**Who needs it and why**
- Technical colleges and plant training departments that teach vision-guided assembly.
- They want a robot training cell that rolls from room to room: a wheeled table with a six-axis collaborative arm, gripper, camera, parts tray and pallet.
- Learners and the college's own technicians open, study and repair every unit, arm joints included, with hand tools.

**What it must do**
- Find loose parts lying at any angle in the tray and set them into the pallet, about one every 12 s.
- Carry 2.3 kg between the fingers, out to 450 mm from the arm's axis, gripper pointing down.
- Grip parts up to 100 mm wide.
- Repeat a position within 0.2 mm.
- Let the teacher move tray and pallet elsewhere on the table.

**Where it works**
- Indoors, on uneven classroom floors.
- It passes an 800 mm doorway with the arm folded in.
- Working surface 700 to 800 mm high; total mass 100 kg at most.
- Someone may lean on the table's edge with 1,000 N while the arm is stretched out. It must not tip.

**Safety**
- Learners stand beside the running arm, with no fence.
- An emergency stop is within the operator's reach, and restarting takes a deliberate act.
- The arm must not fall when power fails.

**What it connects to**
- One 230 V socket and no other supply; about 100 W over a usual cycle.
- The colleges own other tools, so the arm's tool face follows ISO 9409-1-50-4-M6.

**Volume, cost and maker**
- 50 a year, at a middle price: cost matters, but so does a long life in teaching.
- A builder of teaching equipment makes it. The volume won't pay for hardened moulds or press tools, and a few fitters assemble it by hand.

The designer's answer:

**1. What the load asks of the arm**

The gripper weighs about 0.7 kg, so the tool face carries 3 kg. At 450 mm with the gripper down, the load lies 436 mm from the shoulder in the arm's plane: 3 × 9.81 × 0.436 = 12.8 N m. Putting each link's estimated weight at its outer end adds about 21 N m. The shoulder therefore needs 34 N m continuously.

A learner will also stretch the arm out level. The part then hangs 457 + 82 + 196 = 735 mm out, and the worst pose asks about 41 N m by estimate. I cover that with peak torque for short spells.

**2. Three joint sizes, one construction**

One size for all six joints would save drawings. But the large joint's bearing, gear and motor weigh 780 g against 266 g for the small one. With the load at 450 mm, three large wrists add 1.54 kg at 350 mm or more, which is at least 5.3 N m on a shoulder with nothing to spare. So there are three sizes:

| | Joints | Rated / peak | Speed |
|---|---|---|---|
| Large | base, shoulder | 34 / 56 N m | 180°/s |
| Medium | elbow | 21 / 28 N m | 180°/s |
| Small | three wrists | 7.7 / 12 N m | 360°/s |

All share rotor bearings, encoder rings and most brake parts, though not the brake's spring, so a technician learns one joint.

**3. Gears without backlash, and a hollow middle**

A low-cost planetary gear with 5 arcminutes of play moves a point at 450 mm by 0.65 mm, three times the allowance. I take 100:1 strain-wave gears on crossed-roller bearings. The large motor gives 56 / (100 × 0.7) = 0.8 N m peak, and turns at 3,000 rpm for 180°/s.

One magnetic encoder reads the rotor. A second reads the output through a 10 mm tube in the hollow shaft, and the bus wires run inside that tube. The last wrist turns endlessly, so a slip ring crosses it.

**4. Holding the arm when power fails**

A friction brake's coil would have to pull back the whole brake spring, 180 N in the large joint. Instead, a 1 W solenoid lets a 4 mm pin drop between the lobes of a steel star. The star is clamped on the rotor and slips before the gear is overloaded: 0.12 × 2 faces × 180 N × 12.75 mm × 100 = 55 N m at the joint. With six lobes the joint can sink by no more than 60°/100 = 0.6° once the pin is down. The motor does the stopping; the pin only parks.

**5. Links that come apart by hand**

Links meet as a spigot inside a lip, with radial M3 screws under a rubber band. At the large port ten screws share 56 N m at 40 mm radius, or 140 N each. The upper arm is a 66 mm aluminium tube with a 4 mm wall. Its smaller spigot sees about 5 MPa at 56 N m before the screw holes, so stiffness is what the tube's diameter buys.

**6. A gripper that needs no air**

An air gripper needs a second supply, which the brief rules out. A gear motor turns an M6 screw that locks itself, so the grip stays when power goes. Two parallelogram fingers open to 110 mm. The part weighs 22.6 N, and a moving part wants twice that, 45 N. With 320 N at the nut, each pad would press with only 160 × 11.0 / 54.8 = 32 N, nearly shut, and at a rubber friction of 0.5 two pads would hold 32 N. So the gear motor is geared down from 480 to 300 rpm for 500 N at the nut: 250 × 11.0 / 54.8 = 50 N at each pad, which holds 50 N before friction in the linkage. The price is a nut that moves at 5 mm/s instead of 8.

The links are open, so the fingers travel with only 100 N at the nut. Full force comes when the pads stall at the width of the work. Switches under the shoulder covers hold back the full force if a finger is caught there.

**7. Camera on a post**

On the wrist, the camera and lens would take 295 g of the payload and see only where the arm points. On a 456 mm post it sees the whole tray once the arm has moved aside. The tray's far edge lies up to about 43° to the side of the lens axis. A 3.5 mm lens on a 1/1.8 inch sensor covers about 46° to each side across its long side, but only 38° across the short one, so the long side lies along the table's length.

**8. A table that can be rearranged**

A welded table fixes every hole. Slotted 60 × 60 profile and twelve slotted planks let tray and pallet move with two hex keys. The deck is 840 × 630 mm and 748 mm high. The arm stands at the rear left, over its own cross rail, with the pallet in front and the tray to the right.

Four M6 screws come up through the hollow planks, and steel bars spread their pull. Under each leg is a levelling castor, with its foot in the swivel axis.

With separate feet beside the castors, leaning on the left edge would act 140 mm outside the feet: 140 N m, plus 41 N m from the stretched arm. The rest of the table would hold back 74 kg × 9.81 × 0.28 = 203 N m, which is thin. On the levelling castors' feet it is 40 + 41 = 81 against 74 × 9.81 × 0.38 = 276 N m. On its wheels, trailing 50 mm inward, the table holds too: 90 + 41 = 131 against 74 × 9.81 × 0.33 = 240 N m. The rear edge leaves less, as the table is narrower that way: 33 + 41 = 74 against 74 × 9.81 × 0.282 = 205 N m on the feet, and 83 + 41 = 124 against 74 × 9.81 × 0.232 = 168 N m on the wheels.

**9. Pockets that forgive**

Blocks are 31.5 mm square and pockets 33 mm, so there is 0.75 mm of play each side. A 30° lead-in, 2.5 mm deep, adds 1.4 mm.

**10. Mains below, 48 V above**

The control box sits on the lower rails, with the pendant and its stop button on the door. A screwed steel cover shuts the 230 V terminals off from the user's side. The 500 W drive supply feeds the arm through a 6 A fuse, and one 80 mm fan cools the box.

On an emergency stop the motors halt the arm, the pins drop, and then two force-guided relays cut the 48 V. The start button must be pressed again.

**Making 50 a year**
- Frame and planks: bought extrusion, sawn, drilled and tapped.
- Joint housings and elbow: sand-cast A356. The large housing from solid would start as a 2.7 kg block. Seats are bored afterwards, so the castings carry stock there.
- Link tubes, flanges and shafts: turned. Shafts and cable tubes are ground where seals and bearings run.
- Gripper body, lid, links and fingertips, tray and camera carrier: milled 6061. Pallet and blocks: milled acetal.
- Box and door: laser-cut, bent 1.5 mm steel. The box is welded; the door's corners stay open and need no press tool.
- Joint caps and cable guides: sintered nylon, as three cap shapes don't justify moulds.
- Bought: gears, motors, bearings, encoder rings, solenoids, castors, camera, supplies, computer.

**Assembly and service**
1. Build each joint aside: stator, rotor, motor plate, the gear's rigid ring, brake. Check the slip torque and bond on the motor's encoder ring, then fit the gear's cup, output, board and output encoder.
2. Bolt up the frame; fit castors, box and planks, then tray, pallet and camera stand.
3. Dowel and screw down the base, then add joints and tubes upward, threading and tying the wires.
4. Fit the gripper, finish the wiring and close the caps; hang the door and the pendant last.
5. For service, three screws free a cap. The board lifts out once it is unplugged, the bus wires' contacts are unlatched from their plugs, and bridge and encoder hub are off.

**Check against the brief**
- 2.3 kg within 450 mm: not shown, as the estimate leaves no margin (shoulder 34 N m needed, 34 rated). The links must be weighed and the sum redone before release. Grip on a moving part: not shown, 50 N where twice its weight is 45 N, but without the friction of link pins and nut jaws. The pads' force has to be measured, and the force at the nut raised if it falls short. Grip on smooth or oily parts: to be tested.
- Reach: met, 527 mm at the tray's floor.
- Loose parts anywhere in the tray: met, √(426² + 269²) = 504 mm to a block in its front right corner. With the tray 80 mm further right that block would lie 573 mm out, beyond reach. Finding them at any angle: to be tested.
- Parts 100 mm wide: met, 110 mm.
- Repeats within 0.2 mm; one part every 12 s: to be tested.
- Movable tray and pallet: met, each on four M4 screws in deck slots 52.5 mm apart.
- Repair with hand tools: met for the joints' boards and brakes, the gripper's drive under its screwed lid and the units screwed into the control box; missed for the joints' motors, gears and bearings and for the pendant's screen, which are bonded or pressed in. Does swapping a whole joint, or the pendant's front with its screen, by hand satisfy the buyer?
- 800 mm doorway: met, 727 mm over the swivelled castors.
- Height: met, 748 mm. Mass: met by estimate, 85 kg.
- 1,000 N lean: met by estimate, at the rear edge with 74 against 205 N m on the feet and 124 against 168 N m on the wheels; at the left edge with 81 against 276 and 131 against 240 N m.
- Uneven floors: met, four levelling castors, whose feet go down 6 mm below the wheels.
- 230 V only: met, one inlet feeds both supplies. 100 W: to be tested.
- Tool face: met, four M6 threads on a 50 mm circle, with a 31.5 mm recess and a 6 mm pin hole.
- Stop within reach: met with the pendant lifted off and kept at hand; missed while it hangs on the door, where the button is only 334 mm above the floor. A second stop button must go on the deck's front edge. Its housing, its fixing and its lead's way to the safety board's terminals for an external stop have to be worked out.
- Restart and holding without power: provided for, to be tested.
- Contact with learners: missed at the gripper's open links, elsewhere to be tested. The stretched arm can strike at π × 0.735 = 2.3 m/s by the shoulder alone, and at π × (0.735 + 0.491 + 2 × 0.278) = 5.6 m/s with elbow and first wrist, so the drives cap its speed and stop it at a set force. Both limits are set from measured contact forces before learners stand beside it.
- Middle price: not costed.
- Long life in teaching: not shown. The gears' life has to be worked out from the torques and speeds of the 12 s cycle, and the bus wires that twist in the joints need an endurance test.

**Trade-offs I accept**
- The gripper, pointing down, can't come nearer than 112 mm to the arm's own axis.
- The stretched arm exceeds the average rating of the gears in shoulder and wrists, so it is for short spells only. How long they may last stays open: it must be worked out from the gears' and motors' ratings, and the controller must enforce it.
- If brake friction falls to 0.09, the shoulder slips at 41 N m, just what the worst pose asks. Each joint's slip torque is therefore set with shims, the shoulder's at 60 to 70 N m, which its gear bears for a moment. Friction can still fall in use, so at each start the controller loads every brake, the shoulder's with 1.25 × 41 = 51 N m, and locks the arm if one slips.
- The joints have no hard stops; monitored software limits travel.
- The gripper's links stay open, so finger safety rests on limited force and the switches. A soft sleeve over each pair of links must keep fingers out. How it folds as the links swing from -5° to 66°, clear of the work and the switches, has to be worked out and tried.

**Open points**
- The model below still lacks the second stop button and the sleeves over the gripper's links.
- Release waits for both, for the buyer's answer and for the sums and tests named above.

design.py (build123d, millimetres) builds the pieces and their assembly, and ends with product, the parts list, where each made piece names the folder of its shop programs. Part 1 of 5:

FILE: design.py
"""Mobile cobot workstation: a six-axis arm with gripper, camera, tray and pallet on a wheeled table of slotted profile."""

from collections import defaultdict
from contextlib import contextmanager
from dataclasses import dataclass
from math import acos, asin, atan2, cos, degrees, dist, hypot, radians, sin, sqrt, tan

from build123d import *


# ---- Table
DECK_LENGTH, DECK_WIDTH = 840, 630
PLANKS, PLANK_WIDTH, PLANK_HEIGHT = 12, 52, 30
PLANK_PITCH = DECK_WIDTH / PLANKS  # the gaps take up the extrusion's 0.3 either way
PROFILE, SLOT_OFFSET, CORE_HOLE, PROFILE_WEB = 60, 15, 6.8, 2
SLOT_MOUTH, SLOT_LIP, SLOT_WIDTH, SLOT_WALL, SLOT_DEPTH = 8.2, 2.2, 16.5, 4.9, 9  # slot 8 of the 30 series
LEG_LENGTH, CASTOR_HEIGHT = 600, 108
PLATE_LENGTH, PLATE_WIDTH, PLATE_THICK = 180, 90, 10
FRAME_Z = CASTOR_HEIGHT + PLATE_THICK
DECK_Z = FRAME_Z + LEG_LENGTH + PLANK_HEIGHT
LEG_X, LEG_Y = (DECK_LENGTH - PROFILE) / 2, (DECK_WIDTH - PROFILE) / 2
LONG_RAIL, SHORT_RAIL = DECK_LENGTH - 2 * PROFILE, DECK_WIDTH - 2 * PROFILE
RAIL_LEVELS = (PROFILE / 2, LEG_LENGTH - PROFILE / 2)  # above the foot of the legs
INNER_RAIL_X = 105
BRACKET, BRACKET_WIDTH, BRACKET_WALL, BRACKET_HOLE = 30, 20, 4, 19
CASTOR_AT = (10, 3)  # inward from the middle of the leg
PLATE_SCREWS = [(60, -SLOT_OFFSET), (135, SLOT_OFFSET), (-SLOT_OFFSET, 47)]
WHEEL, WHEEL_WIDTH, TRAIL, CASTOR_STEM, FOOT_PAD = 63, 24, 50, 15, 40

# ---- Arm: place, lengths and pose
BASE_X, BASE_Y = -218, 187
BASE_DIAMETER, BASE_HEIGHT, BASE_CIRCLE, BASE_OUTLET_Z, BASE_OUTLET_R = 128, 86.05, 110, 27, 57
BASE_SLIT, BASE_SLIT_Z = 6, (26, 64)
BASE_PIN, BASE_PIN_ANGLES, BASE_PIN_SUNK, BASE_PIN_DEPTH, BASE_PIN_SLOT = 5, (32, 148), 4.5, 8, (6, 5.04)
BACKING_BAR = (16, 110, 5)
UPPER_ARM, FOREARM = 243.65, 213.25
BEND_RISE, BEND_REACH, BEND_WALL = 40.85, 55, 7
FLANGE_DIAMETER, FLANGE_LENGTH, FLANGE_ROOM = 63, 36.9, 24
SOCKET_Z, SOCKET_X, SOCKET_FLAT = 18, 28.5, 16
TOOL_CIRCLE, TOOL_RECESS, TOOL_PIN = 50, 31.5, 6  # ISO 9409-1-50-4-M6
POSE = (-92, 176, 64, 116, 81, 168)  # base, shoulder, elbow, wrists 1 to 3
ELBOW_TRAVEL = 160  # each way from straight: beyond it the first wrist would meet the shoulder
PLANK_SCREW_X = (LEG_X - SLOT_OFFSET, SLOT_OFFSET - BASE_X)

# ---- Joints: what the three sizes share
LIP, LIP_WALL, BAND_THICK, BAND_STRETCH, RUNNING_GAP = 8, 3.5, 1.5, 0.022, 1.5
SPIGOT_WALL, SLIP, CLOSE, LOCATE, PRESS, BOND = 5, 0.07, 0.03, 0.01, 0.02, 0.04
BARREL_WALL, CAP_WALL, CAP_BEAD, CAP_PANEL, CHANNEL_WIDTH = 2.5, 2, 3.5, 20, 16
CAP_BEAD_PROUD, CAP_RIB, CAP_PANEL_ANGLE = 1, 4, -28
CAP_SEAM, CAP_LIP, CAP_LIP_DEPTH, CAP_PLAY = 0.4, 0.9, 2, 0.15
CAP_GASKET, CAP_GASKET_FREE, CAP_GASKET_INSET, CAP_GROOVE = 2, 3, 0.4, 2
BEARING_Z, HUB_SEAT_Z, HUB_TOP, HUB_NIP = 6, -3, 9, 0.2  # the nip stays open, so the hub screws clamp the inner ring
GEAR_PIN, GEAR_PIN_POSITION, SPLINE_PIN_LENGTH = 3, 0.02, 18
JOURNAL, ROTOR_BEARING, ROTOR_BEARING_WIDTH = 15, 24, 5  # 6802
PRELOAD_WASHER, PRELOAD_ROOM, JOURNAL_FLATS, KEY_PLAY = (19.4, 23.8), 0.6, 14, 0.1
SHAFT_BORE, SHAFT_END, SHAFT_PRESS, SHAFT_PITCH, SHAFT_RELIEF, ROTOR_SEAT = 11, 14, 0.03, 0.5, 1.3, 17
CABLE_TUBE, CABLE_BORE, TUBE_START, SEAL_WIDTH = 10, 8, -1, 3
HUB_BEARING, BRIDGE_THICK, BRIDGE_LEG, BRIDGE_PAD, GUIDE_SCREW_X, GUIDE_THICK = 21, 4, 4.5, 6, 15.5, 2.2  # 6702
MOTOR_PLATE, SUPPORT_THICK, SPACER, BOARD_THICK, PILLAR, PILLAR_STUD = 6, 2, 4, 1.6, 6, 20
BRAKE_ROOM, STAR_TIP, STAR_ROOT, STAR_LOBES, STAR_THICK = 44, 42.6, 32, 6, 1.5
FRICTION_FACE, PRESSURE_PLATE, BRAKE_SPRING, BRAKE_SPRING_FITTED, BRAKE_SHIM = (22, 29), 1, (22, 28.5), 0.9, (22, 30, 0.2)
SOLENOID, SOLENOID_LENGTH, SOLENOID_NOSE, SOLENOID_RADIUS, SOLENOID_ANGLE = 10, 14, 7, 21.5, 220
BRAKE_PIN, BRAKE_STROKE, PIN_RELIEF = 4, 3, 8.5
PILLAR_ANGLES, HUB_SCREW_ANGLE = (60, 180, 300), 180
# Each encoder ring has two tracks of 1.28 mm poles, whose field dies away within 2 mm: a reader sees only its own ring.
RING_BORE, RING_OUTSIDE, RING_THICK, RING_SHIM, READER_RADIUS = 16, 29, 1.5, (16, 22, 0.3), 11.24
READER_HEIGHT, READING_GAP = 0.9, 0.5  # no part that faces a ring is taller than its reader
RING_GAP = READER_HEIGHT + READING_GAP
RETAINER, RETAINER_FLATS, SLIP_RING_FLATS, HUB_FLOAT = 32, 30, 3, 0.6
SUPPORT_BORE = RETAINER + 1
FLATS_Z, POCKET_Z, STAR_Z, FLOOR_Z, JOURNAL_END_Z = 4.8, 6, 7.7, 11, 11.5  # above the rear bearing's front, as are those below
BRAKE_SPRING_Z = STAR_Z + STAR_THICK + PRESSURE_PLATE
RETAINER_Z = BRAKE_SPRING_Z + BRAKE_SPRING_FITTED + BRAKE_SHIM[2]
BOARD_Z = FLOOR_Z + SUPPORT_THICK + SPACER
MOTOR_RING_Z, OUTPUT_RING_Z = BOARD_Z - RING_GAP - RING_THICK, BOARD_Z + BOARD_THICK + RING_GAP
RING_SHIM_Z = MOTOR_RING_Z - RING_SHIM[2]
HEXAGON_END_Z, SHAFT_END_Z = RING_SHIM_Z - 0.2, RING_SHIM_Z + RING_THICK
BRIDGE_Z = BOARD_Z + BOARD_THICK + SPACER
HUB_END_Z = BRIDGE_Z + BRIDGE_THICK
TUBE_END_Z = HUB_END_Z - 1 - HUB_FLOAT


@dataclass(frozen=True)
class Port:
    """Where two links meet: a lip that takes a spigot, with radial screws under a rubber band."""
    name: str
    lip: float
    screws: int

    @property
    def seat(self):
        return self.lip - 2 * LIP_WALL


@dataclass(frozen=True)
class Stack:
    """The round drive board and the support plate under it"""
    name: str
    diameter: float
    circle: float
    notch_x: float
    tie_z: float  # of the cable tie in the notch, from the bridge


@dataclass
class Size:
    """One size of joint. z runs from the output face to the cap, and the side port looks along x."""
    name: str
    barrel: float
    port_z: float
    port_x: float
    port: Port
    output: Port
    top: float
    crown: float
    rim: tuple  # x of the knee, height of the level part, height at the port
    bearing: tuple  # bore, outside, width
    gear: tuple  # size, outside, screw circle, screws, width of the rigid ring
    cup: tuple  # outside, length, boss
    hub: tuple  # screw circle, screws, thread, screw length, thickness of the clamp disc
    motor: tuple  # outside, bore, length
    spring: tuple  # strip, waves, free height and newtons of the brake's wave spring
    stack: Stack
    grams: tuple  # output bearing, gear set, stator, rotor
    torque: tuple  # N m at the joint, rated and peak, and the most that the gear bears on average
    speed: float

    def __post_init__(self):
        self.radius = self.barrel / 2
        self.race = (self.bearing[0] + self.bearing[1]) / 4
        self.nut = self.bearing[1] + 3
        self.bearing_top = BEARING_Z + self.bearing[2]
        self.boss_z = self.bearing_top - 3
        self.cup_z = self.bearing_top + self.hub[4] + 0.5
        self.seal_z = self.cup_z + 1
        self.hub_pin = self.bearing[2] + self.bearing[2] % 2
        self.plate_z = self.cup_z + self.cup[1]
        self.spline_z = self.plate_z - self.gear[4]
        self.stator_z = self.plate_z + MOTOR_PLATE + 1
        self.front_z = self.plate_z + MOTOR_PLATE - ROTOR_BEARING_WIDTH + PRELOAD_ROOM
        self.rear_z = self.stator_z + self.motor[2] + 1
        self.floor_z = self.rear_z + FLOOR_Z
        self.board_z = self.rear_z + BOARD_Z
        self.pillar_z = self.rear_z + HUB_END_Z
        self.channel_x = max(self.motor[0] / 2 + 3.5, BRAKE_ROOM / 2 + 2)
        self.lead_z = self.rear_z + 1.5
        self.side = Pos(self.port_x, 0, self.port_z) * Rot(0, 90, 0)


LARGE_PORT, BEND_PORT, ELBOW_PORT, SMALL_PORT = Port("Large", 87, 10), Port("Bend", 73, 8), Port("Elbow", 68, 8), Port("Small", 61, 6)
ARM_STACK, WRIST_STACK = Stack("Arm", 67, 59, 26, 6), Stack("Wrist", 56, 49, 22, -3)
LARGE = Size("Large", 90, 65.85, 54, LARGE_PORT, LARGE_PORT, top=119, crown=4.5, rim=(-25, 95, 114), bearing=(50, 80, 13),
             gear=(20, 70, 62, 12, 6), cup=(52, 13, 32), hub=(24, 8, 4, 25, 3), motor=(56, 32, 30), spring=(0.45, 4, 1.45, 180), stack=ARM_STACK,
             grams=(290, 130, 270, 90), torque=(34, 56, 34), speed=180)
MEDIUM = Size("Medium", 76, 52, 56, ELBOW_PORT, BEND_PORT, top=110, crown=16, rim=(8, 72, 91), bearing=(40, 65, 10),
              gear=(17, 60, 54, 8, 5), cup=(44, 11.5, 27), hub=(19, 6, 4, 22, 2.5), motor=(48, 27, 20), spring=(0.33, 4, 1.65, 95), stack=ARM_STACK,
              grams=(150, 100, 142, 40), torque=(21, 28, 27), speed=180)
SMALL = Size("Small", 64, 45, 40.35, SMALL_PORT, SMALL_PORT, top=93, crown=5, rim=(-12, 72, 82), bearing=(30, 55, 10),
             gear=(14, 50, 44, 6, 5), cup=(36, 10, 23), hub=(17, 6, 3, 20, 2), motor=(38, 24.6, 18), spring=(0.3, 3, 2.2, 40), stack=WRIST_STACK,
             grams=(120, 60, 64, 22), torque=(7.7, 12, 7.7), speed=360)
SIZES = (LARGE, MEDIUM, SMALL)
UPPER_TUBE, UPPER_TUBE_LENGTH = 66, UPPER_ARM - LARGE.port_x - MEDIUM.port_x
FORE_TUBE, FORE_TUBE_LENGTH = 54, FOREARM - BEND_REACH - SMALL.port_x
TOOL_BOARD, TOOL_BOARD_SCREW_Y, TOOL_SPACER = 36, 14, 3

# ---- Gripper: z runs out from the tool face, and the fingers open along x
GRIP_WIDTH, GRIP_HEAD, GRIP_THICK, GRIP_START, GRIP_END = 54, 74, 36, 12, 128
GRIP_PLATE, GRIP_EAR, GRIP_CHAMFER, TILT_Z, TILT_BOSS, TILT_CIRCLE, TILT_STEPS = 5, 4.5, 1.5, 29, 30, 22, 12
LINK, LINK_WIDTH, LINK_THICK, TONGUE, LINK_PIN, LINK_PLAY = 55, 10, 20, 8, 4, 0.1
DRIVE_FORK, GUIDE_FORK, GRIP_SHOULDER = 18, 29, 91
LINK_RECESS, LINK_RECESS_Z = (12, 13, 1.5), (16, 32)
OUTER_PIVOT, INNER_PIVOT = (24, 100), (10.5, 121)
LINK_SHUT, LINK_POSE, LINK_OPEN = -5, 22, 66
LEVER, LEVER_KNOB, LEVER_NECK, LEVER_SQUARE = 14, 8, 4.2, 33  # square to the screw at this link angle
PAD_LENGTH, PAD_WIDTH, PAD_THICK, PAD_RIM, FINGER_LENGTH, FINGER_WIDTH = 26, 22, 2.5, 4, 52, 14
GRIP_MOTOR, GRIP_MOTOR_LENGTH, GRIP_MOTOR_SCREWS, GRIP_PLATE_Z, LEAD_SCREW = 20, 38, 16, 79, 48
THRUST, THRUST_WIDTH, THRUST_COLLAR, THRUST_PLAY = 12, 4.5, 4, 0.04  # F6-12M
THRUST_SLEEVE = 2 * THRUST_WIDTH + THRUST_COLLAR
GRIP_GLAND_AT, TOOL_PLUG = (14.5, 63), (14, 22)
GRIP_FLOOR, GRIP_BOARD, GRIP_BOARD_Z, GRIP_BOARD_SCREWS = 15.5, (38, 36), 37, [(-15, 12), (15, 12)]
PINCH_SWITCH, PINCH_SWITCH_THICK, PINCH_LEAD_X, PINCH_GROOVE = 14, 1, 17.5, 3.2
LID_Y = LINK_THICK / 2 + LINK_PLAY
LID_SCREWS = [(x, z) for x in (-23.5, 23.5) for z in (48, 72)]
KNUCKLE = (INNER_PIVOT[0] - OUTER_PIVOT[0], INNER_PIVOT[1] - OUTER_PIVOT[1])
PAD_X, PAD_END = -OUTER_PIVOT[0] - LINK * sin(radians(LINK_SHUT)), FINGER_LENGTH + 2
GRIP_POINT = OUTER_PIVOT[1] + LINK + PAD_END - PAD_LENGTH / 2

# ---- Tray, pallet and blocks
TRAY_AT, TRAY, TRAY_HEIGHT, TRAY_RIM, TRAY_FLOOR = (74, PLANK_PITCH), 312, 19, 6, 7
TRAY_SCREWS = 5 * PLANK_PITCH
PALLET_AT, PALLET, PALLET_CORNER = (-247, -165), (315, 194, 20), 10
POCKET, POCKET_DEPTH, POCKET_PITCH, POCKET_CORNER = 33, 8, 96, 3.2
LEAD_IN, LEAD_IN_ANGLE = 2.5, 30
PALLET_SLOTS, PALLET_SLOT, PALLET_LEDGE = (280, 132), (49, 7.6), 8
BLOCK, BLOCK_HEIGHT, BLOCK_CORNER, BLOCK_DIMPLE = 31.5, 25, 3, 5
LOOSE_BLOCKS = [(97, 134), (21, 73), (180, 104)]
PICK_LIFT, PICK_DEPTH, PICK_TURN = 48, 14, -90
PARKED = (-45, 30, 25, 20, -60, 0)

# ---- Camera stand
POST_AT, POST, POST_WALL, POST_LENGTH = (277, (DECK_WIDTH - PLANK_PITCH) / 2), 20, 3, 456
POST_FOOT, POST_HUB, POST_HUB_HEIGHT, POST_FOOT_SCREWS = (72, 42, 7), 40, 28, 55
CLAMP, CLAMP_HEIGHT, YOKE_SCREWS = 50, 20, 30
YOKE_WIDTH, YOKE_THICK, YOKE_EAR, CAMERA_PIVOT = 64, 3, 11, (-60, 41)  # pivot: y and z from the top of the post
CAMERA, CAMERA_TOP, CAMERA_TILT, CARRIER_REACH, CARRIER_BAR = (48, 85, 38), -2, 19, 26, 12
LENS, LENS_LENGTH, LENS_MOUNT, LENS_MOUNT_LENGTH = 45, 32, 46, 12

# ---- Control box and pendant: from the middle of the box's lower front edge
BOX_AT = (-21, -279, FRAME_Z + PROFILE)
BOX_WIDTH, BOX_DEPTH, BOX_HEIGHT, SHEET, SHEET_RADIUS = 475, 221, 285, 1.5, 3
BOX_LIP, GASKET, GASKET_FREE, GASKET_WIDTH, DOOR_DEPTH, DOOR_INSET = 20, 3, 4.5, 9, 16, 4
DOOR_WIDTH, DOOR_HEIGHT, DOOR_Y = BOX_WIDTH - 2 * DOOR_INSET, BOX_HEIGHT - 2 * DOOR_INSET, -GASKET - DOOR_DEPTH
HINGE_AT, HINGE_LEVELS, LATCH_X = (-BOX_WIDTH / 2 - 5, -GASKET / 2), (60, BOX_HEIGHT - 60), 110
LATCH_GRIP, LATCH_SQUARE, LATCH_CAM, LATCH_REACH = SHEET - DOOR_Y, 5.5, 4, 50
VENT, VENT_DEPTH, VENT_AT, VENT_HOLE, FAN, FAN_DEPTH, FAN_SCREWS = 112, 10, (137, 210), 76, 80, 25, 71.5
VENT_SCREWS, VENT_SEAT, VENT_BOSS, GRILLE_HOLE, GRILLE_PITCH = 98, 8, 11, 8, 9.5
CLINCH_NUTS = {3: (6.3, 1.5, 4.2), 4: (7.9, 2, 5.4)}  # outside, height, hole in the sheet
BOX_SCREWS = [(x * (INNER_RAIL_X + SLOT_OFFSET) - BOX_AT[0], y) for x in (-1, 1) for y in (50, 150)]
# On the back wall: x, z, width, height, depth, and the spans of the screws
BOX_UNITS = {"Drive supply": (-100, 205, 230, 127, 41, 150, 80), "Logic supply": (-120, 80, 99, 97, 30, 55, 60),
             "Computer": (115, 215, 150, 105, 40, 100, 75)}
# Their terminal strips and sockets: x and y from the unit's middle, height over the wall, width
UNIT_SOCKETS = {"Drive supply": [(-88, -63.5, 25, 26), (100, -63.5, 25, 18)], "Logic supply": [(-49.5, 0, 16, 26), (49.5, 0, 16, 18)],
                "Computer": [(-56, -52.5, 25, 22), *((x, -52.5, 25, 14) for x in (60, -22, 6, 33))]}  # board, camera, pendant, network, USB
SAFETY_BOARD, SAFETY_BOARD_AT, SAFETY_BOARD_SCREWS, SAFETY_STANDOFF = (210, 96), (62, 86), (200, 86), 10
RESISTOR_AT, RESISTOR_SCREWS = (192, 95), 62  # on the floor, away from all plastic
INLET_AT, INLET_HOLE = (-207, 45), (28, 48)
MAINS_COVER_X, MAINS_COVER_Y, MAINS_COVER_TOP, MAINS_COVER_FOOT, MAINS_COVER_GAP = (-232, -160), 135, 150, 32, 2
EARTH_X, EARTH_LEVELS = -222, (108, 128, 88)  # the studs of inlet, drive supply and logic supply
STRAP_ON_HOOD, STRAP_ON_DOOR = (30, 120), (-160, 228)
BOX_SOCKETS_AT, CAMERA_GLAND_AT = {"Arm socket": (150, 21), "Pendant socket": (-58, 21)}, (195, 24)
ENTRIES_AT, ENTRY_HOLE = [(30, 21), (80, 21)], 20  # for the user's signal and network cables
PENDANT_AT, PENDANT, PENDANT_DEPTH, PENDANT_FLOOR, PENDANT_WALL, BEZEL, PENDANT_GAP = (-180, 18), (343, 222), 21, 2.5, 4, 3, 3
PENDANT_KNEE, PENDANT_SLANT, PENDANT_CORNER, PENDANT_EDGE = 116, 40, 14, 2.5
SCREEN, SCREEN_AT, STOP_AT, POWER_AT, BUTTON_HOLE = (256, 180), (157, 112), (315, 138), (315, 191), 16.2
SCREEN_PORT_AT, SCREEN_PORT = (55, -5), (14, 12, 6)  # the Ethernet socket on its back, from its middle
PENDANT_SCREWS = [(x, y) for x in (30, 155, 280) for y in (6, PENDANT[1] - 6)]
PENDANT_HOOKS, PENDANT_FEET = [(80, 180), (250, 180)], [(50, 30), (270, 30)]
PENDANT_GLAND_AT, PENDANT_BOSS = (60, 11.5), 9  # in the left wall
PENDANT_LIFT, PENDANT_BRIDGE, PENDANT_BRIDGE_Z = 12, (308, 108), 11
PEG_AT, PEG, PEG_LENGTH, PEG_HEAD = (125, 125), 22, 66, 44  # on the left wall
PENDANT_CABLE, DATA_CABLE, COIL, COIL_TURNS = 6.3, 3, 170, 7

# ---- Screws. Those in arm and gripper, the ring nuts and the castor stems go in with threadlocker; the joints' screws are of grade 12.9.
PITCH = {2: 0.4, 2.5: 0.45, 3: 0.5, 4: 0.7, 5: 0.8, 6: 1, 8: 1.25, 10: 1.5, 12: 1.75}
CAP_HEADS = {2: (3.8, 1.5), 2.5: (4.5, 2), 3: (5.5, 2.5), 4: (7, 3), 5: (8.5, 4), 6: (10, 5)}  # ISO 4762: head, key
BUTTON_HEADS = {2.5: (4.7, 1.4, 1.5), 3: (5.7, 1.65, 2), 4: (7.6, 2.2, 2.5), 5: (9.5, 2.75, 3), 6: (10.5, 3.3, 4), 8: (14, 4.4, 5)}  # ISO 7380
SUNK_HEAD, SUNK_KEYS = 2.24, {3: 2, 4: 2.5, 5: 3}  # ISO 10642
SUNK_BELOW = 0.2  # a radial screw's head lies this far under the crown of its lip

STANDING = (Align.CENTER, Align.CENTER, Align.MIN)
HANGING = (Align.CENTER, Align.CENTER, Align.MAX)
FLIP = Rot(180, 0, 0)
TO_X, FROM_X, TO_Y, FROM_Y = Rot(0, 90, 0), Rot(0, -90, 0), Rot(-90, 0, 0), Rot(90, 0, 0)  # turn z to +x, -x, +y, -y
SIDES = (1, -1)


# ======== Features ========

@dataclass
class Holes:
    """A pattern of like holes. Each place lies at a mouth, with its z pointing out of the piece."""
    places: list
    d: float
    depth: float
    thread: float = 0  # tapped length
    pitch: float = 0  # of a fine thread
    sink: float = 0
    reamed: bool = False
    flat: bool = False

    @property
    def drill(self):
        if not self.thread:
            return self.d
        core = self.d - (self.pitch or PITCH[self.d])
        return round(core + 0.001, 1 if core > 3 else 2)


def outline(corners, plane=Plane.XY):
    """A sketch through corners (u, v); a third number rounds the corner, or chamfers it if negative."""
    points = []
    for k, (u, v, *size) in enumerate(corners):
        if size and size[0] < 0:
            for other in (corners[k - 1], corners[(k + 1) % len(corners)]):
                share = -size[0] / dist((u, v), other[:2])
                points.append((u + (other[0] - u) * share, v + (other[1] - v) * share))
        else:
            points.append((u, v))
    with BuildSketch(plane) as sketch:
        Polygon(*points, align=None)
        for u, v, *size in corners:
            if size and size[0] > 0:
                fillet(sketch.vertices().sort_by_distance((u, v, 0))[0], size[0])
    return sketch.sketch


def revolved(profile, mode=Mode.ADD):
    """Revolves corners (radius, z) about z."""
    revolve(outline(profile, Plane.XZ), Axis.Z, mode=mode)


def drilled(*patterns):
    for holes in patterns:
        r, core = holes.d / 2, holes.drill / 2
        mouth = [(holes.sink / 2 + 1, 1), (r, r - holes.sink / 2)] if holes.sink else [(r, 0.2)]
        wall = [(r, -holes.thread), (core, -holes.thread), (core, -holes.depth)] if 0 < holes.thread < holes.depth else [(r, -holes.depth)]
        point = 0 if holes.flat else core / tan(radians(59))
        with BuildPart(mode=Mode.PRIVATE) as hole:
            revolved([(0, mouth[0][1]), *mouth, *wall, (0, -holes.depth - point)])
        with Locations(*holes.places):
            add(hole.part, mode=Mode.SUBTRACT)


def turned(profile, *patterns):
    with BuildPart() as piece:
        revolved(profile)
        drilled(*patterns)
    return piece.part


def plate(sketch, thickness, *patterns):
    with BuildPart() as piece:
        extrude(sketch, thickness)
        drilled(*patterns)
    return piece.part


def ring_profile(bore, outside, start, end, *edge):
    return [(bore / 2, start, *edge), (outside / 2, start, *edge), (outside / 2, end, *edge), (bore / 2, end, *edge)]


def circle_of(diameter, count, z, facing=Location()):
    """Places on a screw circle, half a pitch off the x axis."""
    return [Rot(0, 0, (k + 0.5) * 360 / count) * Pos(diameter / 2, 0, z) * facing for k in range(count)]


def grid_of(width, height, frame=Location()):
    return [frame * Pos(x * width / 2, y * height / 2) for x in SIDES for y in SIDES]


def quarter_turns(points):
    return [(u * c - v * s, u * s + v * c) for c, s in ((1, 0), (0, 1), (-1, 0), (0, -1)) for u, v in points]


# ======== Joint housings and caps ========

def lip_holes(port, frame):
    """frame lies on the port's face and looks out of it."""
    return Holes([frame * p for p in circle_of(port.lip - 2 * SUNK_BELOW, port.screws, -LIP / 2, TO_X)], 3.4, LIP_WALL + 0.5, sink=3 * SUNK_HEAD)


def spigot_holes(port, frame=Location()):
    return Holes([frame * p for p in circle_of(port.seat, port.screws, -LIP / 2, TO_X)], 3, SPIGOT_WALL + 2.5, thread=SPIGOT_WALL + 1.5)


def seat_profile(port):
    """The room for a spigot, with its lead-in."""
    r = port.seat / 2
    return [(0, 0), (r + 0.4, 0), (r, -0.4), (r, -LIP - 0.3), (0, -LIP - 0.3)]


def above_rim(j):
    """Side view of all that lies on the cap's side of the seam."""
    knee, low, high = j.rim
    far = j.radius + 2
    return outline([(-far, low), (knee, low), (far, low + (high - low) * (far - knee) / (j.radius - knee)), (far, j.top + 5), (-far, j.top + 5)], Plane.XZ)


def housing_skin(j):
    """Barrel and side port as cast, blended at the crease."""
    with BuildPart() as skin:
        with Locations(Pos(0, 0, RUNNING_GAP) * Rot(0, 0, 180)):
            Cylinder(j.radius, j.rim[2] + 1 - RUNNING_GAP, align=STANDING)
        with Locations(Pos(0, 0, j.port_z) * TO_X):
            Cylinder(j.port.lip / 2 + 1, j.port_x - LIP, align=STANDING)
        fillet([e for e in skin.edges() if e.geom_type not in (GeomType.LINE, GeomType.CIRCLE)], 4)
    return skin.part


def gear_room_profile(j):
    """Ring nut thread with its relief, then the seats of output bearing, gear, stator and rear bearing"""
    nut, bearing, gear, stator, rear = j.nut / 2, j.bearing[1] / 2, j.gear[1] / 2, (j.motor[0] + BOND) / 2, ROTOR_BEARING / 2
    shoulder = j.rear_z + ROTOR_BEARING_WIDTH
    return [(nut, RUNNING_GAP), (nut, BEARING_Z), (nut + 0.2, BEARING_Z), (nut + 0.2, BEARING_Z + 2), (bearing, BEARING_Z + 2, -0.4),
            (bearing, j.bearing_top), (gear, j.bearing_top, -0.4), (gear, j.stator_z - 1), (stator, j.stator_z - 1, -0.4),
            (stator, j.rear_z - 1), (stator - 1.5, j.rear_z - 1), (stator - 1.5, j.rear_z), (rear, j.rear_z, -0.4),
            (rear, shoulder), (rear - 1.5, shoulder), (rear - 1.5, j.rear_z + POCKET_Z)]


def board_room_profile(j):
    """The brake's pocket and the room for the board"""
    room = j.radius - BARREL_WALL
    return [(BRAKE_ROOM / 2, j.rear_z + POCKET_Z), (BRAKE_ROOM / 2, j.floor_z), (room, j.floor_z), (room, j.top)]


def channel_sketch(j):
    """The cable way from the middle of the port up to the board, seen into the port"""
    low, high = 9, j.port.seat / 2 - 1.5
    return outline([(x, y * CHANNEL_WIDTH / 2, 4.5) for x, y in ((low, -1), (low, 1), (-high, 1), (-high, -1))], Plane(j.side))


def pillar_places(stack, z):
    return [Rot(0, 0, angle) * Pos(stack.circle / 2, 0, z) for angle in PILLAR_ANGLES]


def pin_place(circle, z):
    """A dowel between two screws of a circle."""
    return Pos(-circle / 2, 0, z)


def pin_relief_place(z):
    """Widens the brake's pocket where the pin drops."""
    return solenoid_place(z) * Pos(-1.5, 0)


def housing_holes(j):
    return [Holes(circle_of(j.gear[2], j.gear[3], j.stator_z - 1, FLIP), 3, 12, thread=10.5),
            Holes([pin_place(j.gear[2], j.stator_z - 1) * FLIP], GEAR_PIN - PRESS, 8.5, reamed=True),
            Holes(pillar_places(j.stack, j.floor_z), 2.5, 7, thread=5.5),
            Holes([Pos(j.channel_x, 0, j.lead_z) * TO_X], 6.8, j.channel_x - j.motor[0] / 2 + 3.7),  # opens behind the stator, for its leads
            lip_holes(j.port, j.side)]


def housing(j):
    with BuildPart() as piece:
        add(housing_skin(j))
        extrude(above_rim(j), j.barrel, both=True, mode=Mode.SUBTRACT)
        seat = turned(seat_profile(j.port))
        with Locations(j.side):
            Cylinder(j.port.lip / 2, LIP, align=HANGING)
            add(seat, mode=Mode.SUBTRACT)
        revolved([(0, RUNNING_GAP), *gear_room_profile(j), *board_room_profile(j), (0, j.top)], Mode.SUBTRACT)
        extrude(channel_sketch(j), j.channel_x - j.port_x, mode=Mode.SUBTRACT)
        with Locations(pin_relief_place(j.floor_z)):
            Cylinder(PIN_RELIEF / 2, FLOOR_Z - POCKET_Z, align=HANGING, mode=Mode.SUBTRACT)
        drilled(*housing_holes(j))
    return piece.part


def rim_ring(j, inside, outside, start, end):
    """A ring between two radii that follows the rim, between two heights above it."""
    with BuildPart() as ring:
        revolved(ring_profile(2 * inside, 2 * outside, j.port_z, j.top + 4))
        extrude(Pos(0, 0, start) * above_rim(j), j.barrel, both=True, mode=Mode.INTERSECT)
        extrude(Pos(0, 0, end) * above_rim(j), j.barrel, both=True, mode=Mode.SUBTRACT)
    return ring.part


def cap_gasket(j, height=CAP_GASKET_FREE):
    """Is squeezed by a third between the cap's groove and the housing's rim; it is drawn unsqueezed"""
    outside = j.radius - CAP_GASKET_INSET
    return rim_ring(j, outside - CAP_GASKET, outside, (CAP_GROOVE - height) / 2, (CAP_GROOVE + height) / 2)


def cap(j):
    outside, inside, post_z = j.radius + 0.2, j.radius - CAP_WALL, j.pillar_z + PILLAR
    lip = j.radius - BARREL_WALL - CAP_PLAY
    with BuildPart() as piece:
        Cylinder(outside + CAP_BEAD_PROUD, j.top, align=STANDING)  # the bead along the seam
        extrude(Pos(0, 0, CAP_BEAD) * above_rim(j), j.barrel, both=True, mode=Mode.SUBTRACT)
        for angle, width, proud, short in ((0, CAP_RIB, 0.7, 0), (CAP_PANEL_ANGLE, CAP_PANEL, 0.4, 3)):  # the rib up the back, and the panel beside it
            with BuildSketch(Plane.XY.offset(j.rim[1])):
                Circle(outside + proud)
                Rectangle(j.barrel, width, angle, align=(Align.MAX, Align.CENTER), mode=Mode.INTERSECT)
            extrude(amount=j.top - j.crown - short - j.rim[1])
        revolved([(0, j.floor_z), (outside, j.floor_z), (outside, j.top, j.crown), (0, j.top)])
        revolved([(0, j.floor_z), (inside, j.floor_z), (inside, j.top - CAP_WALL, j.crown - CAP_WALL), (0, j.top - CAP_WALL)], Mode.SUBTRACT)
        extrude(Pos(0, 0, CAP_SEAM) * above_rim(j), j.barrel, both=True, mode=Mode.INTERSECT)
        add(rim_ring(j, lip - CAP_LIP, inside + 1, CAP_SEAM, CAP_BEAD - 0.3))
        with BuildPart():  # the lip that centres the cap in the housing, open where the wires come up
            add(rim_ring(j, lip - CAP_LIP, lip, -CAP_LIP_DEPTH, CAP_SEAM))
            Box(j.barrel, CHANNEL_WIDTH, j.top, align=(Align.MIN, Align.CENTER, Align.MIN), mode=Mode.SUBTRACT)
        add(cap_gasket(j, CAP_GROOVE), mode=Mode.SUBTRACT)
        with BuildPart():
            with Locations(*pillar_places(j.stack, post_z)):
                Cylinder(3.8, j.top - post_z, align=STANDING)
            revolved([(0, post_z), (inside + 1, post_z), (inside + 1, j.top - 1, j.crown - 1), (0, j.top - 1)], Mode.INTERSECT)
        wells = pillar_places(j.stack, j.top)
        drilled(Holes(wells, 5.2, j.top - post_z - 3, flat=True), Holes(wells, 2.9, j.top - post_z, flat=True))
    return piece.part


# ======== Inside a joint ========

def output_flange_profile(j):
    """The cable tube is pressed in against a shoulder, whose rounded mouth leads the wires out."""
    spigot, pilot, bore, mouth = (j.output.seat - SLIP) / 2, (j.bearing[0] - LOCATE) / 2, (CABLE_TUBE - CLOSE) / 2, CABLE_BORE / 2
    inside, top = j.output.seat / 2 - SPIGOT_WALL, HUB_TOP - HUB_NIP
    return [(mouth, HUB_SEAT_Z, 1.5), (inside, HUB_SEAT_Z), (inside, -LIP, -0.5), (spigot, -LIP, -0.5), (spigot, 0),
            (spigot + 1.5, 0), (spigot + 1.5, 1), (j.race - 2, 1), (j.race - 2, BEARING_Z), (pilot, BEARING_Z),
            (pilot, top, -0.4), (bore, top, -0.3), (bore, TUBE_START), (mouth, TUBE_START)]


def output_flange_holes(j):
    (circle, count, thread), top = j.hub[:3], HUB_TOP - HUB_NIP
    return [Holes(circle_of(circle, count, top), thread + 0.3, top - HUB_SEAT_Z + 0.5),
            Holes([pin_place(circle, top)], GEAR_PIN + CLOSE, 4.5, reamed=True), spigot_holes(j.output)]


def output_flange(j):
    return turned(output_flange_profile(j), *output_flange_holes(j))


def clamp_disc_profile(j):
    """Is pressed into the output bearing's inner ring, clamps it against the flange, and centres the flexible cup."""
    journal, boss, top = (j.bearing[0] + PRESS / 2) / 2, (j.cup[2] + LOCATE) / 2, j.bearing_top + j.hub[4]
    return [(SHAFT_BORE / 2, HUB_TOP), (journal, HUB_TOP, -0.4), (journal, j.bearing_top), (j.race - 2.5, j.bearing_top),
            (j.race - 2.5, top, -0.3), (boss, top, -0.4), (boss, j.boss_z), (SHAFT_BORE / 2, j.boss_z)]


def clamp_disc_holes(j):
    (circle, count, thread), through = j.hub[:3], j.boss_z - HUB_TOP + 1
    return [Holes(circle_of(circle, count, HUB_TOP, FLIP), thread + 0.3, through),
            Holes([pin_place(circle, HUB_TOP) * FLIP], GEAR_PIN - PRESS, through, reamed=True)]


def clamp_disc(j):
    return turned(clamp_disc_profile(j), *clamp_disc_holes(j))


def ring_nut_profile(j):
    return [(j.race + 1, RUNNING_GAP, -0.3), (j.nut / 2, RUNNING_GAP, -0.6), (j.nut / 2, BEARING_Z, -0.6), (j.race + 1, BEARING_Z, -0.3)]


def ring_nut_holes(j):
    """For a pin driver."""
    return [Holes(circle_of(j.race + j.nut / 2 + 0.5, 4, RUNNING_GAP, FLIP), 2.5, 2.5)]


def ring_nut(j):
    return turned(ring_nut_profile(j), *ring_nut_holes(j))


def slide_ring(j):
    return turned(ring_profile(j.output.seat + 3.3, j.barrel - 0.4, 0, RUNNING_GAP - 0.3))


def motor_plate_profile(j):
    """It centres the wave generator, so its rim is finish-turned to the measured bore of its own housing. The front bearing slides in it."""
    outside, seat, bore = (j.gear[1] - LOCATE) / 2, (ROTOR_BEARING + LOCATE) / 2, PRELOAD_WASHER[0] / 2
    floor, top = j.front_z - PRELOAD_ROOM, j.plate_z + MOTOR_PLATE
    return [(bore, j.plate_z), (outside, j.plate_z, -0.3), (outside, top, -0.4), (seat, top, -0.4), (seat, floor), (bore, floor)]


def motor_plate_holes(j):
    return [Holes(circle_of(j.gear[2], j.gear[3], j.plate_z, FLIP), 3.3, MOTOR_PLATE + 0.5),
            Holes([pin_place(j.gear[2], j.plate_z) * FLIP], GEAR_PIN + CLOSE, MOTOR_PLATE + 1, reamed=True)]


def motor_plate(j):
    return turned(motor_plate_profile(j), *motor_plate_holes(j))


def make_preload_washer():
    """Holds the rotor back against the housing's shoulder with more than the gear's thrust. Drawn flat at its fitted height"""
    return turned(ring_profile(*PRELOAD_WASHER, -PRELOAD_ROOM, 0))


def rotor_shaft_profile(j, stock=0):
    """The wave generator is pressed onto the ground front end, the magnet ring is bonded in the middle, and the brake retainer screws onto the rear."""
    end, journal, seat, bore = (SHAFT_END + SHAFT_PRESS) / 2 + stock, (JOURNAL + PRESS / 2) / 2 + stock, (ROTOR_SEAT - BOND) / 2, SHAFT_BORE / 2
    start, front, shoulder, top = j.seal_z + SEAL_WIDTH + 0.2, j.front_z + ROTOR_BEARING_WIDTH, j.rear_z + JOURNAL_END_Z, j.rear_z + SHAFT_END_Z
    return [(bore, start), (end, start, -0.3 - stock), (end, j.plate_z - 0.5), (journal, j.plate_z - 0.5), (journal, front),
            (seat, front), (seat, j.rear_z), (journal, j.rear_z), (journal, shoulder),
            (SHAFT_END / 2, shoulder), (SHAFT_END / 2, top, -0.3), (bore, top)]


def rotor_shaft(j):
    shoulder = j.rear_z + JOURNAL_END_Z
    with BuildPart() as piece:
        revolved(rotor_shaft_profile(j))
        revolved(ring_profile(SHAFT_END - 0.8, JOURNAL + 1, shoulder, shoulder + SHAFT_RELIEF), Mode.SUBTRACT)
        with BuildSketch(Plane.XY.offset(shoulder)):  # two flats drive the brake's friction washer and pressure plate
            with GridLocations(JOURNAL_FLATS + 2, 0, 2, 1):
                Rectangle(2, JOURNAL)
        extrude(amount=FLATS_Z - JOURNAL_END_Z, mode=Mode.SUBTRACT)
    return piece.part


def cable_tube_profile(j, stock=0):
    """Ground outside for the seal's lip, which its chamfers lead on."""
    bore, outside, end = CABLE_BORE / 2, CABLE_TUBE / 2 + stock, j.rear_z + TUBE_END_Z
    return [(bore, TUBE_START), (outside, TUBE_START, -0.4 - stock), (outside, end, -0.4 - stock), (bore, end)]


def cable_tube(j):
    return turned(cable_tube_profile(j))


def make_shaft_seal():
    """Keeps the gear's grease out of the hollow shaft. Its lip is drawn unstretched"""
    lip, outside = CABLE_TUBE / 2 - 0.2, SHAFT_END / 2 + 0.05
    return turned([(lip, 0.6), (lip + 0.5, 0), (outside, 0), (outside, SEAL_WIDTH, -0.3), (lip + 0.7, SEAL_WIDTH)])


def keyed_bore():
    """Slides on the rotor shaft's journal and its two flats."""
    with BuildSketch() as bore:
        Circle((JOURNAL + KEY_PLAY) / 2)
        Rectangle(JOURNAL_FLATS + KEY_PLAY, 2 * JOURNAL, mode=Mode.INTERSECT)
        fillet(bore.vertices(), 1.6)
    return bore.sketch


def friction_washer_profile():
    """Stands on the bearing's inner ring. The star slips between its raised face and the pressure plate, greased, near the joint's peak torque."""
    bore, (inside, outside), back, web = JOURNAL_FLATS / 2 - 0.5, (d / 2 for d in FRICTION_FACE), POCKET_Z + 0.3, STAR_Z - 0.2
    return [(bore, ROTOR_BEARING_WIDTH), (8.7, ROTOR_BEARING_WIDTH), (8.7, back), (outside, back), (outside, STAR_Z),
            (inside, STAR_Z), (inside - 0.4, web), (bore, web)]


def make_friction_washer():
    with BuildPart() as piece:
        revolved(friction_washer_profile())
        extrude(keyed_bore(), STAR_Z, mode=Mode.SUBTRACT)
    return piece.part


def make_pressure_plate():
    """Turns with the shaft, so nothing rubs on the wave spring."""
    with BuildPart() as piece:
        with BuildSketch():
            Circle(FRICTION_FACE[1] / 2)
            add(keyed_bore(), mode=Mode.SUBTRACT)
        extrude(amount=PRESSURE_PLATE)
    return piece.part


def make_brake_star():
    with BuildPart() as piece:
        with BuildSketch() as star:
            Circle(STAR_ROOT / 2)
            with PolarLocations(STAR_ROOT / 2, STAR_LOBES, SOLENOID_ANGLE + 180 / STAR_LOBES):
                RectangleRounded(STAR_TIP - STAR_ROOT, 4, 1)
            fillet([v for v in star.vertices() if Vector(v).length < STAR_ROOT / 2 + 0.1], 1)
            Circle(JOURNAL / 2 + 0.15, mode=Mode.SUBTRACT)
        extrude(amount=STAR_THICK)
    return piece.part


def brake_retainer_profile(bore=SHAFT_END):
    """A nut, centred on the journal and done up against its end. It centres and loads the wave spring, and carries the motor encoder's ring."""
    pilot, spigot, seat, start = (JOURNAL + CLOSE) / 2, (BRAKE_SPRING[0] - KEY_PLAY) / 2, (RING_BORE - BOND) / 2, BRAKE_SPRING_Z + 0.3
    return [(pilot, start, -0.2), (spigot, start), (spigot, RETAINER_Z), (RETAINER / 2, RETAINER_Z, -0.3), (RETAINER / 2, HEXAGON_END_Z, -0.3),
            (RING_SHIM[1] / 2, HEXAGON_END_Z), (RING_SHIM[1] / 2, RING_SHIM_Z), (seat, RING_SHIM_Z), (seat, SHAFT_END_Z, -0.2),
            (bore / 2, SHAFT_END_Z), (bore / 2, JOURNAL_END_Z), (pilot, JOURNAL_END_Z)]


def retainer_hexagon():
    """For a socket spanner, which comes in along the axis."""
    with BuildSketch() as sketch:
        RegularPolygon(RETAINER_FLATS / 2, 6, major_radius=False)
    return sketch.sketch


def make_brake_retainer():
    with BuildPart() as piece:
        revolved(brake_retainer_profile())
        extrude(retainer_hexagon(), BOARD_Z, mode=Mode.INTERSECT)
    return piece.part


def encoder_hub_profile():
    """Carries the output encoder's ring, and rounds the cable tube's mouth. It slides on the tube and in its bearing, and is locked over a feeler gauge."""
    seat, journal, bore, back = (RING_BORE - BOND) / 2, (JOURNAL - LOCATE) / 2, (CABLE_TUBE + CLOSE) / 2, OUTPUT_RING_Z + RING_THICK
    collar, roof = BRIDGE_Z - HUB_FLOAT, TUBE_END_Z + HUB_FLOAT
    return [(bore, OUTPUT_RING_Z, -0.3), (seat, OUTPUT_RING_Z, -0.3), (seat, back), (seat + 0.6, back), (seat + 0.6, collar), (journal, collar),
            (journal, HUB_END_Z, -0.3), (CABLE_BORE / 2, HUB_END_Z, 0.8), (CABLE_BORE / 2, roof), (bore, roof)]


def encoder_screw_place(radius):
    return Rot(0, 0, HUB_SCREW_ANGLE) * Pos(radius, 0, BRIDGE_Z + 0.8) * TO_X


def encoder_hub_holes():
    """The set screw, sunk under the bearing, lets the hub come off, and the board after it."""
    return [Holes([encoder_screw_place(JOURNAL / 2)], 2, 4.5, thread=3.5)]


def make_encoder_hub():
    return turned(encoder_hub_profile(), *encoder_hub_holes())


def solenoid_place(z):
    return Rot(0, 0, SOLENOID_ANGLE) * Pos(SOLENOID_RADIUS, 0, z)


def stack_sketch(stack, bore, screw):
    with BuildSketch() as sketch:
        Circle(stack.diameter / 2)
        Circle(bore / 2, mode=Mode.SUBTRACT)
        with Locations((stack.notch_x + 10, 0)):
            RectangleRounded(20, CHANNEL_WIDTH - 2, 3, mode=Mode.SUBTRACT)
        with Locations(*pillar_places(stack, 0)):
            Circle(screw / 2, mode=Mode.SUBTRACT)
    return sketch.sketch


def support_plate_holes():
    return [Holes([solenoid_place(SUPPORT_THICK)], SOLENOID_NOSE, SUPPORT_THICK + 3, thread=SUPPORT_THICK + 1.5, pitch=0.5)]


def support_plate(stack):
    return plate(stack_sketch(stack, SUPPORT_BORE, 2.8), SUPPORT_THICK, *support_plate_holes())


def drive_board(stack):
    with BuildPart() as piece:
        extrude(stack_sketch(stack, CABLE_TUBE + 2, 2.7), BOARD_THICK)
        with BuildSketch():
            with Locations(solenoid_place(0) * Pos(10, 0)):
                SlotCenterToCenter(20, SOLENOID + 1.5)
        extrude(amount=BOARD_THICK, mode=Mode.SUBTRACT)
    return piece.part


def guide_screw_places(z):
    return [Pos(side * GUIDE_SCREW_X, 0, z) for side in SIDES]


def bridge_sketch(stack, bore):
    with BuildSketch() as sketch:
        Circle(HUB_BEARING / 2 + 3)
        SlotCenterToCenter(2 * GUIDE_SCREW_X, BRIDGE_PAD)
        for end in [p.position for p in pillar_places(stack, 0)]:
            SlotCenterPoint((end.X / 2, end.Y / 2), (end.X, end.Y), BRIDGE_LEG)
        with Locations(*pillar_places(stack, 0)):
            Circle(BRIDGE_PAD / 2)
        fillet([v for v in sketch.vertices() if Vector(v).length < HUB_BEARING / 2 + 3.1], 1)
        Circle(bore / 2, mode=Mode.SUBTRACT)
    return sketch.sketch


def bridge_holes(stack):
    return [Holes(pillar_places(stack, BRIDGE_THICK), 2.9, BRIDGE_THICK + 0.5),
            Holes(guide_screw_places(BRIDGE_THICK), 2.5, BRIDGE_THICK + 2, thread=BRIDGE_THICK + 1)]


def bridge(stack):
    """Carries the output encoder's bearing over the board."""
    return plate(bridge_sketch(stack, HUB_BEARING - PRESS / 2), BRIDGE_THICK, *bridge_holes(stack))


def tie_places(stack):
    """Where the bus wires are tied to the cable guide: on the joint's axis, and in the notch of the board."""
    return Pos(0, 0, GUIDE_THICK + 1.6), Pos(stack.notch_x + 3, -3.5, stack.tie_z)

def cable_guide(stack):
    """Its ties keep twist and pull off the plugs, and the wires clear of the turning tube. In the last wrist its eye holds the slip ring's core."""
    eye, port, post = SLIP_RING_FLATS + 0.2, tie_places(stack)[1].position, abs(stack.tie_z) + 1.6
    with BuildPart() as piece:
        with BuildSketch():
            SlotCenterToCenter(2 * GUIDE_SCREW_X, BRIDGE_PAD)
            Circle(6)
            SlotCenterPoint((port.X / 2, 0), (port.X, 0), 4)
        extrude(amount=GUIDE_THICK)
        Cylinder(HUB_BEARING / 2, 0.6, align=STANDING, mode=Mode.SUBTRACT)
        with BuildSketch():
            RectangleRounded(4.6, eye, 0.8)
        extrude(amount=GUIDE_THICK, mode=Mode.SUBTRACT)
        with Locations((0, -eye / 2 - 1.5, GUIDE_THICK)):
            Box(4, 3, 3.2, align=STANDING)
            with Locations((0, -0.4, 3.2)):
                Box(5.6, 3.8, 1, align=STANDING)
        with Locations(Pos(port.X, 0) * Rot(0, 0 if port.Z > 0 else 180, 0)):
            Cylinder(1.8, post, align=STANDING)
            with Locations((0, 0.6, post)):
                Cylinder(2.3, 1, align=STANDING)
        drilled(Holes(guide_screw_places(GUIDE_THICK), 2.9, GUIDE_THICK))
    return piece.part


def make_hub_bearing_inner():
    return turned([(JOURNAL / 2, 0, -0.2), *raceway(8.5, BRIDGE_THICK), (JOURNAL / 2, BRIDGE_THICK, -0.2)])


def make_hub_bearing_outer():
    return turned([(HUB_BEARING / 2, 0, -0.2), (9.2, 0), *raceway(8.57, BRIDGE_THICK)[1:], (HUB_BEARING / 2, BRIDGE_THICK, -0.2)])


def roller_inner(j):
    return turned(ring_profile(j.bearing[0], 2 * j.race - 0.1, BEARING_Z, j.bearing_top, -0.3))


def roller_outer(j):
    return turned(ring_profile(2 * j.race + 0.1, j.bearing[1], BEARING_Z, j.bearing_top, -0.3))


def circular_spline(j):
    return turned(ring_profile(j.cup[0] + 0.2, j.gear[1] - LOCATE, j.spline_z, j.plate_z), Holes(circle_of(j.gear[2], j.gear[3], j.plate_z), 3.4, j.gear[4]),
                  Holes([pin_place(j.gear[2], j.plate_z)], GEAR_PIN + CLOSE, j.gear[4]))


def flexspline_holes(j):
    return Holes(circle_of(j.hub[0], j.hub[1], j.boss_z, FLIP), j.hub[2], j.cup_z + 0.4 - j.boss_z)


def flexspline(j):
    cup, boss, end = j.cup[0] / 2, j.cup[2] / 2, j.plate_z - 0.5
    return turned([(SHAFT_BORE / 2, j.boss_z), (boss, j.boss_z, -0.4), (boss, j.cup_z), (cup, j.cup_z), (cup, end), (cup - 0.4, end),
                   (cup - 0.4, j.cup_z + 0.4), (SHAFT_BORE / 2, j.cup_z + 0.4)],
                  flexspline_holes(j), Holes([pin_place(j.hub[0], j.boss_z) * FLIP], GEAR_PIN + CLOSE, 4))


def wave_generator(j):
    cam, end = j.cup[0] / 2 - 0.5, j.plate_z - 0.5
    return turned([(SHAFT_END / 2, j.seal_z, -0.3), (10, j.seal_z), (10, j.spline_z), (cam, j.spline_z), (cam, end), (SHAFT_END / 2, end, -0.3)])


def stator(j):
    return turned(ring_profile(j.motor[1], j.motor[0], j.stator_z, j.rear_z - 1, -0.5))


def rotor(j):
    return turned(ring_profile(ROTOR_SEAT, j.motor[1] - 0.8, j.stator_z + 1, j.rear_z - 2))


def raceway(r, width=ROTOR_BEARING_WIDTH):
    return [(r, 0), (r, width / 2 - 0.8), (r + 0.8, width / 2), (r, width / 2 + 0.8), (r, width)]


def make_rotor_bearing_inner():
    return turned([(JOURNAL / 2, 0, -0.3), *raceway(8.8), (JOURNAL / 2, ROTOR_BEARING_WIDTH, -0.3)])


def make_rotor_bearing_outer():
    return turned([(ROTOR_BEARING / 2, 0, -0.3), *raceway(8.87), (ROTOR_BEARING / 2, ROTOR_BEARING_WIDTH, -0.3)])


def make_wave_spring():
    """Drawn flat at its fitted height"""
    return turned(ring_profile(*BRAKE_SPRING, BRAKE_SPRING_Z, BRAKE_SPRING_Z + BRAKE_SPRING_FITTED))


def make_encoder_ring():
    return turned(ring_profile(RING_BORE, RING_OUTSIDE, 0, RING_THICK, -0.2))


def make_solenoid():
    bore, nose = BRAKE_PIN / 2 + 0.05, SOLENOID_NOSE / 2
    return turned([(bore, -SUPPORT_THICK), (nose, -SUPPORT_THICK), (nose, 0), (SOLENOID / 2, 0), (SOLENOID / 2, SOLENOID_LENGTH, -0.5),
                   (0, SOLENOID_LENGTH), (0, 10), (2.55, 10), (2.55, 4 - BRAKE_STROKE), (bore, 4 - BRAKE_STROKE)])


def make_brake_pin():
    return turned([(0, -SUPPORT_THICK - 0.7), (BRAKE_PIN / 2, -SUPPORT_THICK - 0.7, -0.3), (BRAKE_PIN / 2, 4), (2.5, 4), (2.5, 10), (0, 10)])


def make_spacer():
    return turned(ring_profile(2.7, 5, 0, SPACER))


def make_pillar():
    with BuildPart() as piece:
        with BuildSketch():
            RegularPolygon(2.25, 6, major_radius=False)
        extrude(amount=PILLAR)
        Cylinder(1.25, PILLAR_STUD, align=HANGING)
        drilled(Holes([Pos(0, 0, PILLAR)], 2.5, 4.2))
    return piece.part


def make_slip_ring_case():
    return turned([(0, -16), ((CABLE_BORE - 0.1) / 2, -16), ((CABLE_BORE - 0.1) / 2, 0), (2.05, 0), (2.05, -12), (0, -12)])


def make_slip_ring_core():
    with BuildPart() as piece:
        revolved(ring_profile(0, 4, -11.9, 2.4))
        with Locations(*[(0, side * (SLIP_RING_FLATS / 2 + 1), 0.3) for side in SIDES]):
            Box(4, 2, 3, align=STANDING, mode=Mode.SUBTRACT)
    return piece.part


def band(port):
    """It is stretched over the lip; its bore is drawn unstretched"""
    bore, outside = port.lip * (1 - BAND_STRETCH) / 2, port.lip / 2 + BAND_THICK
    return turned([(bore, -LIP), (outside, -LIP, 0.6), (outside, 0, 0.6), (bore, 0)])


# ======== The joints' pieces in their sizes ========

def make_large_housing():
    return housing(LARGE)


def make_large_cap():
    return cap(LARGE)


def make_large_output_flange():
    return output_flange(LARGE)


def make_large_clamp_disc():
    return clamp_disc(LARGE)


def make_large_ring_nut():
    return ring_nut(LARGE)


def make_large_slide_ring():
    return slide_ring(LARGE)


def make_large_motor_plate():
    return motor_plate(LARGE)


def make_large_rotor_shaft():
    return rotor_shaft(LARGE)


def make_large_cable_tube():
    return cable_tube(LARGE)


def make_medium_housing():
    return housing(MEDIUM)


def make_medium_cap():
    return cap(MEDIUM)


def make_medium_output_flange():
    return output_flange(MEDIUM)


def make_medium_clamp_disc():
    return clamp_disc(MEDIUM)


def make_medium_ring_nut():
    return ring_nut(MEDIUM)


def make_medium_slide_ring():
    return slide_ring(MEDIUM)


def make_medium_motor_plate():
    return motor_plate(MEDIUM)


def make_medium_rotor_shaft():
    return rotor_shaft(MEDIUM)


def make_medium_cable_tube():
    return cable_tube(MEDIUM)


def make_small_housing():
    return housing(SMALL)


def make_small_cap():
    return cap(SMALL)


def make_small_output_flange():
    return output_flange(SMALL)


def make_small_clamp_disc():
    return clamp_disc(SMALL)


def make_small_ring_nut():
    return ring_nut(SMALL)


def make_small_slide_ring():
    return slide_ring(SMALL)


def make_small_motor_plate():
    return motor_plate(SMALL)


def make_small_rotor_shaft():
    return rotor_shaft(SMALL)


def make_small_cable_tube():
    return cable_tube(SMALL)


def make_arm_support_plate():
    return support_plate(ARM_STACK)


def make_arm_bridge():
    return bridge(ARM_STACK)


def make_arm_cable_guide():
    return cable_guide(ARM_STACK)


def make_arm_drive_board():
    return drive_board(ARM_STACK)


def make_wrist_support_plate():
    return support_plate(WRIST_STACK)


def make_wrist_bridge():
    return bridge(WRIST_STACK)


def make_wrist_cable_guide():
    return cable_guide(WRIST_STACK)


def make_wrist_drive_board():
    return drive_board(WRIST_STACK)


# ======== Base, links and tool flange ========

def base_profile():
    r, lip, seat, neck = BASE_DIAMETER / 2, LARGE_PORT.lip / 2, LARGE_PORT.seat / 2, BASE_HEIGHT - LIP
    return [(47, 0, -0.5), (r, 0, -0.5), (r, 13, 4), (r - 2.5, 17), (53.5, 58, 60), (LARGE.radius, neck), (lip, neck), (lip, BASE_HEIGHT),
            (seat, BASE_HEIGHT, -0.4), (seat, neck - 0.3), (34, neck - 0.3), (34, neck - 8), (47, 36)]


def base_screw_places():
    return circle_of(BASE_CIRCLE, 4, 0, FLIP)


def base_pin_places():
    return [Rot(0, 0, angle) * Pos(BASE_CIRCLE / 2, 0) for angle in BASE_PIN_ANGLES]


def base_pin_slot():
    """The second dowel only stops the base from turning, so its slot points at the first"""
    with BuildSketch() as slot:
        with Locations(base_pin_places()[1].position):
            SlotOverall(*BASE_PIN_SLOT)
    return slot.sketch


def base_outlet():
    return Pos(0, BASE_OUTLET_R, BASE_OUTLET_Z) * TO_Y


def base_holes():
    return [Holes(base_screw_places(), 6, BASE_SLIT_Z[0], thread=13),
            Holes([base_pin_places()[0] * FLIP], BASE_PIN + CLOSE, BASE_PIN_DEPTH, reamed=True),
            Holes([base_outlet() * Pos(0, 0, 6)], 19, 6, flat=True), Holes([base_outlet()], 12, 16, thread=13.5, pitch=1.5),
            lip_holes(LARGE_PORT, Pos(0, 0, BASE_HEIGHT))]


def make_base():
    low, high = BASE_SLIT_Z
    with BuildPart() as piece:
        revolved(base_profile())
        for place in circle_of(BASE_CIRCLE - BASE_SLIT, 4, (low + high) / 2, TO_X):  # where the screw holes run out of the cone
            with BuildSketch(Plane(place)):
                SlotCenterToCenter(high - low, BASE_SLIT)
            extrude(amount=2 * BASE_SLIT, mode=Mode.SUBTRACT)
        extrude(base_pin_slot(), BASE_PIN_DEPTH, mode=Mode.SUBTRACT)
        drilled(*base_holes())
    return piece.part


def make_backing_bar():
    """Spreads the pull of two base screws over the webs of the hollow planks"""
    width, length, thickness = BACKING_BAR
    shape = outline([(x * width / 2, y * length / 2, 3) for x, y in quarter_turns([(1, 1)])])
    return plate(shape, thickness, Holes([Pos(0, p.position.Y, thickness) for p in base_screw_places()[1:3]], 6.6, thickness))
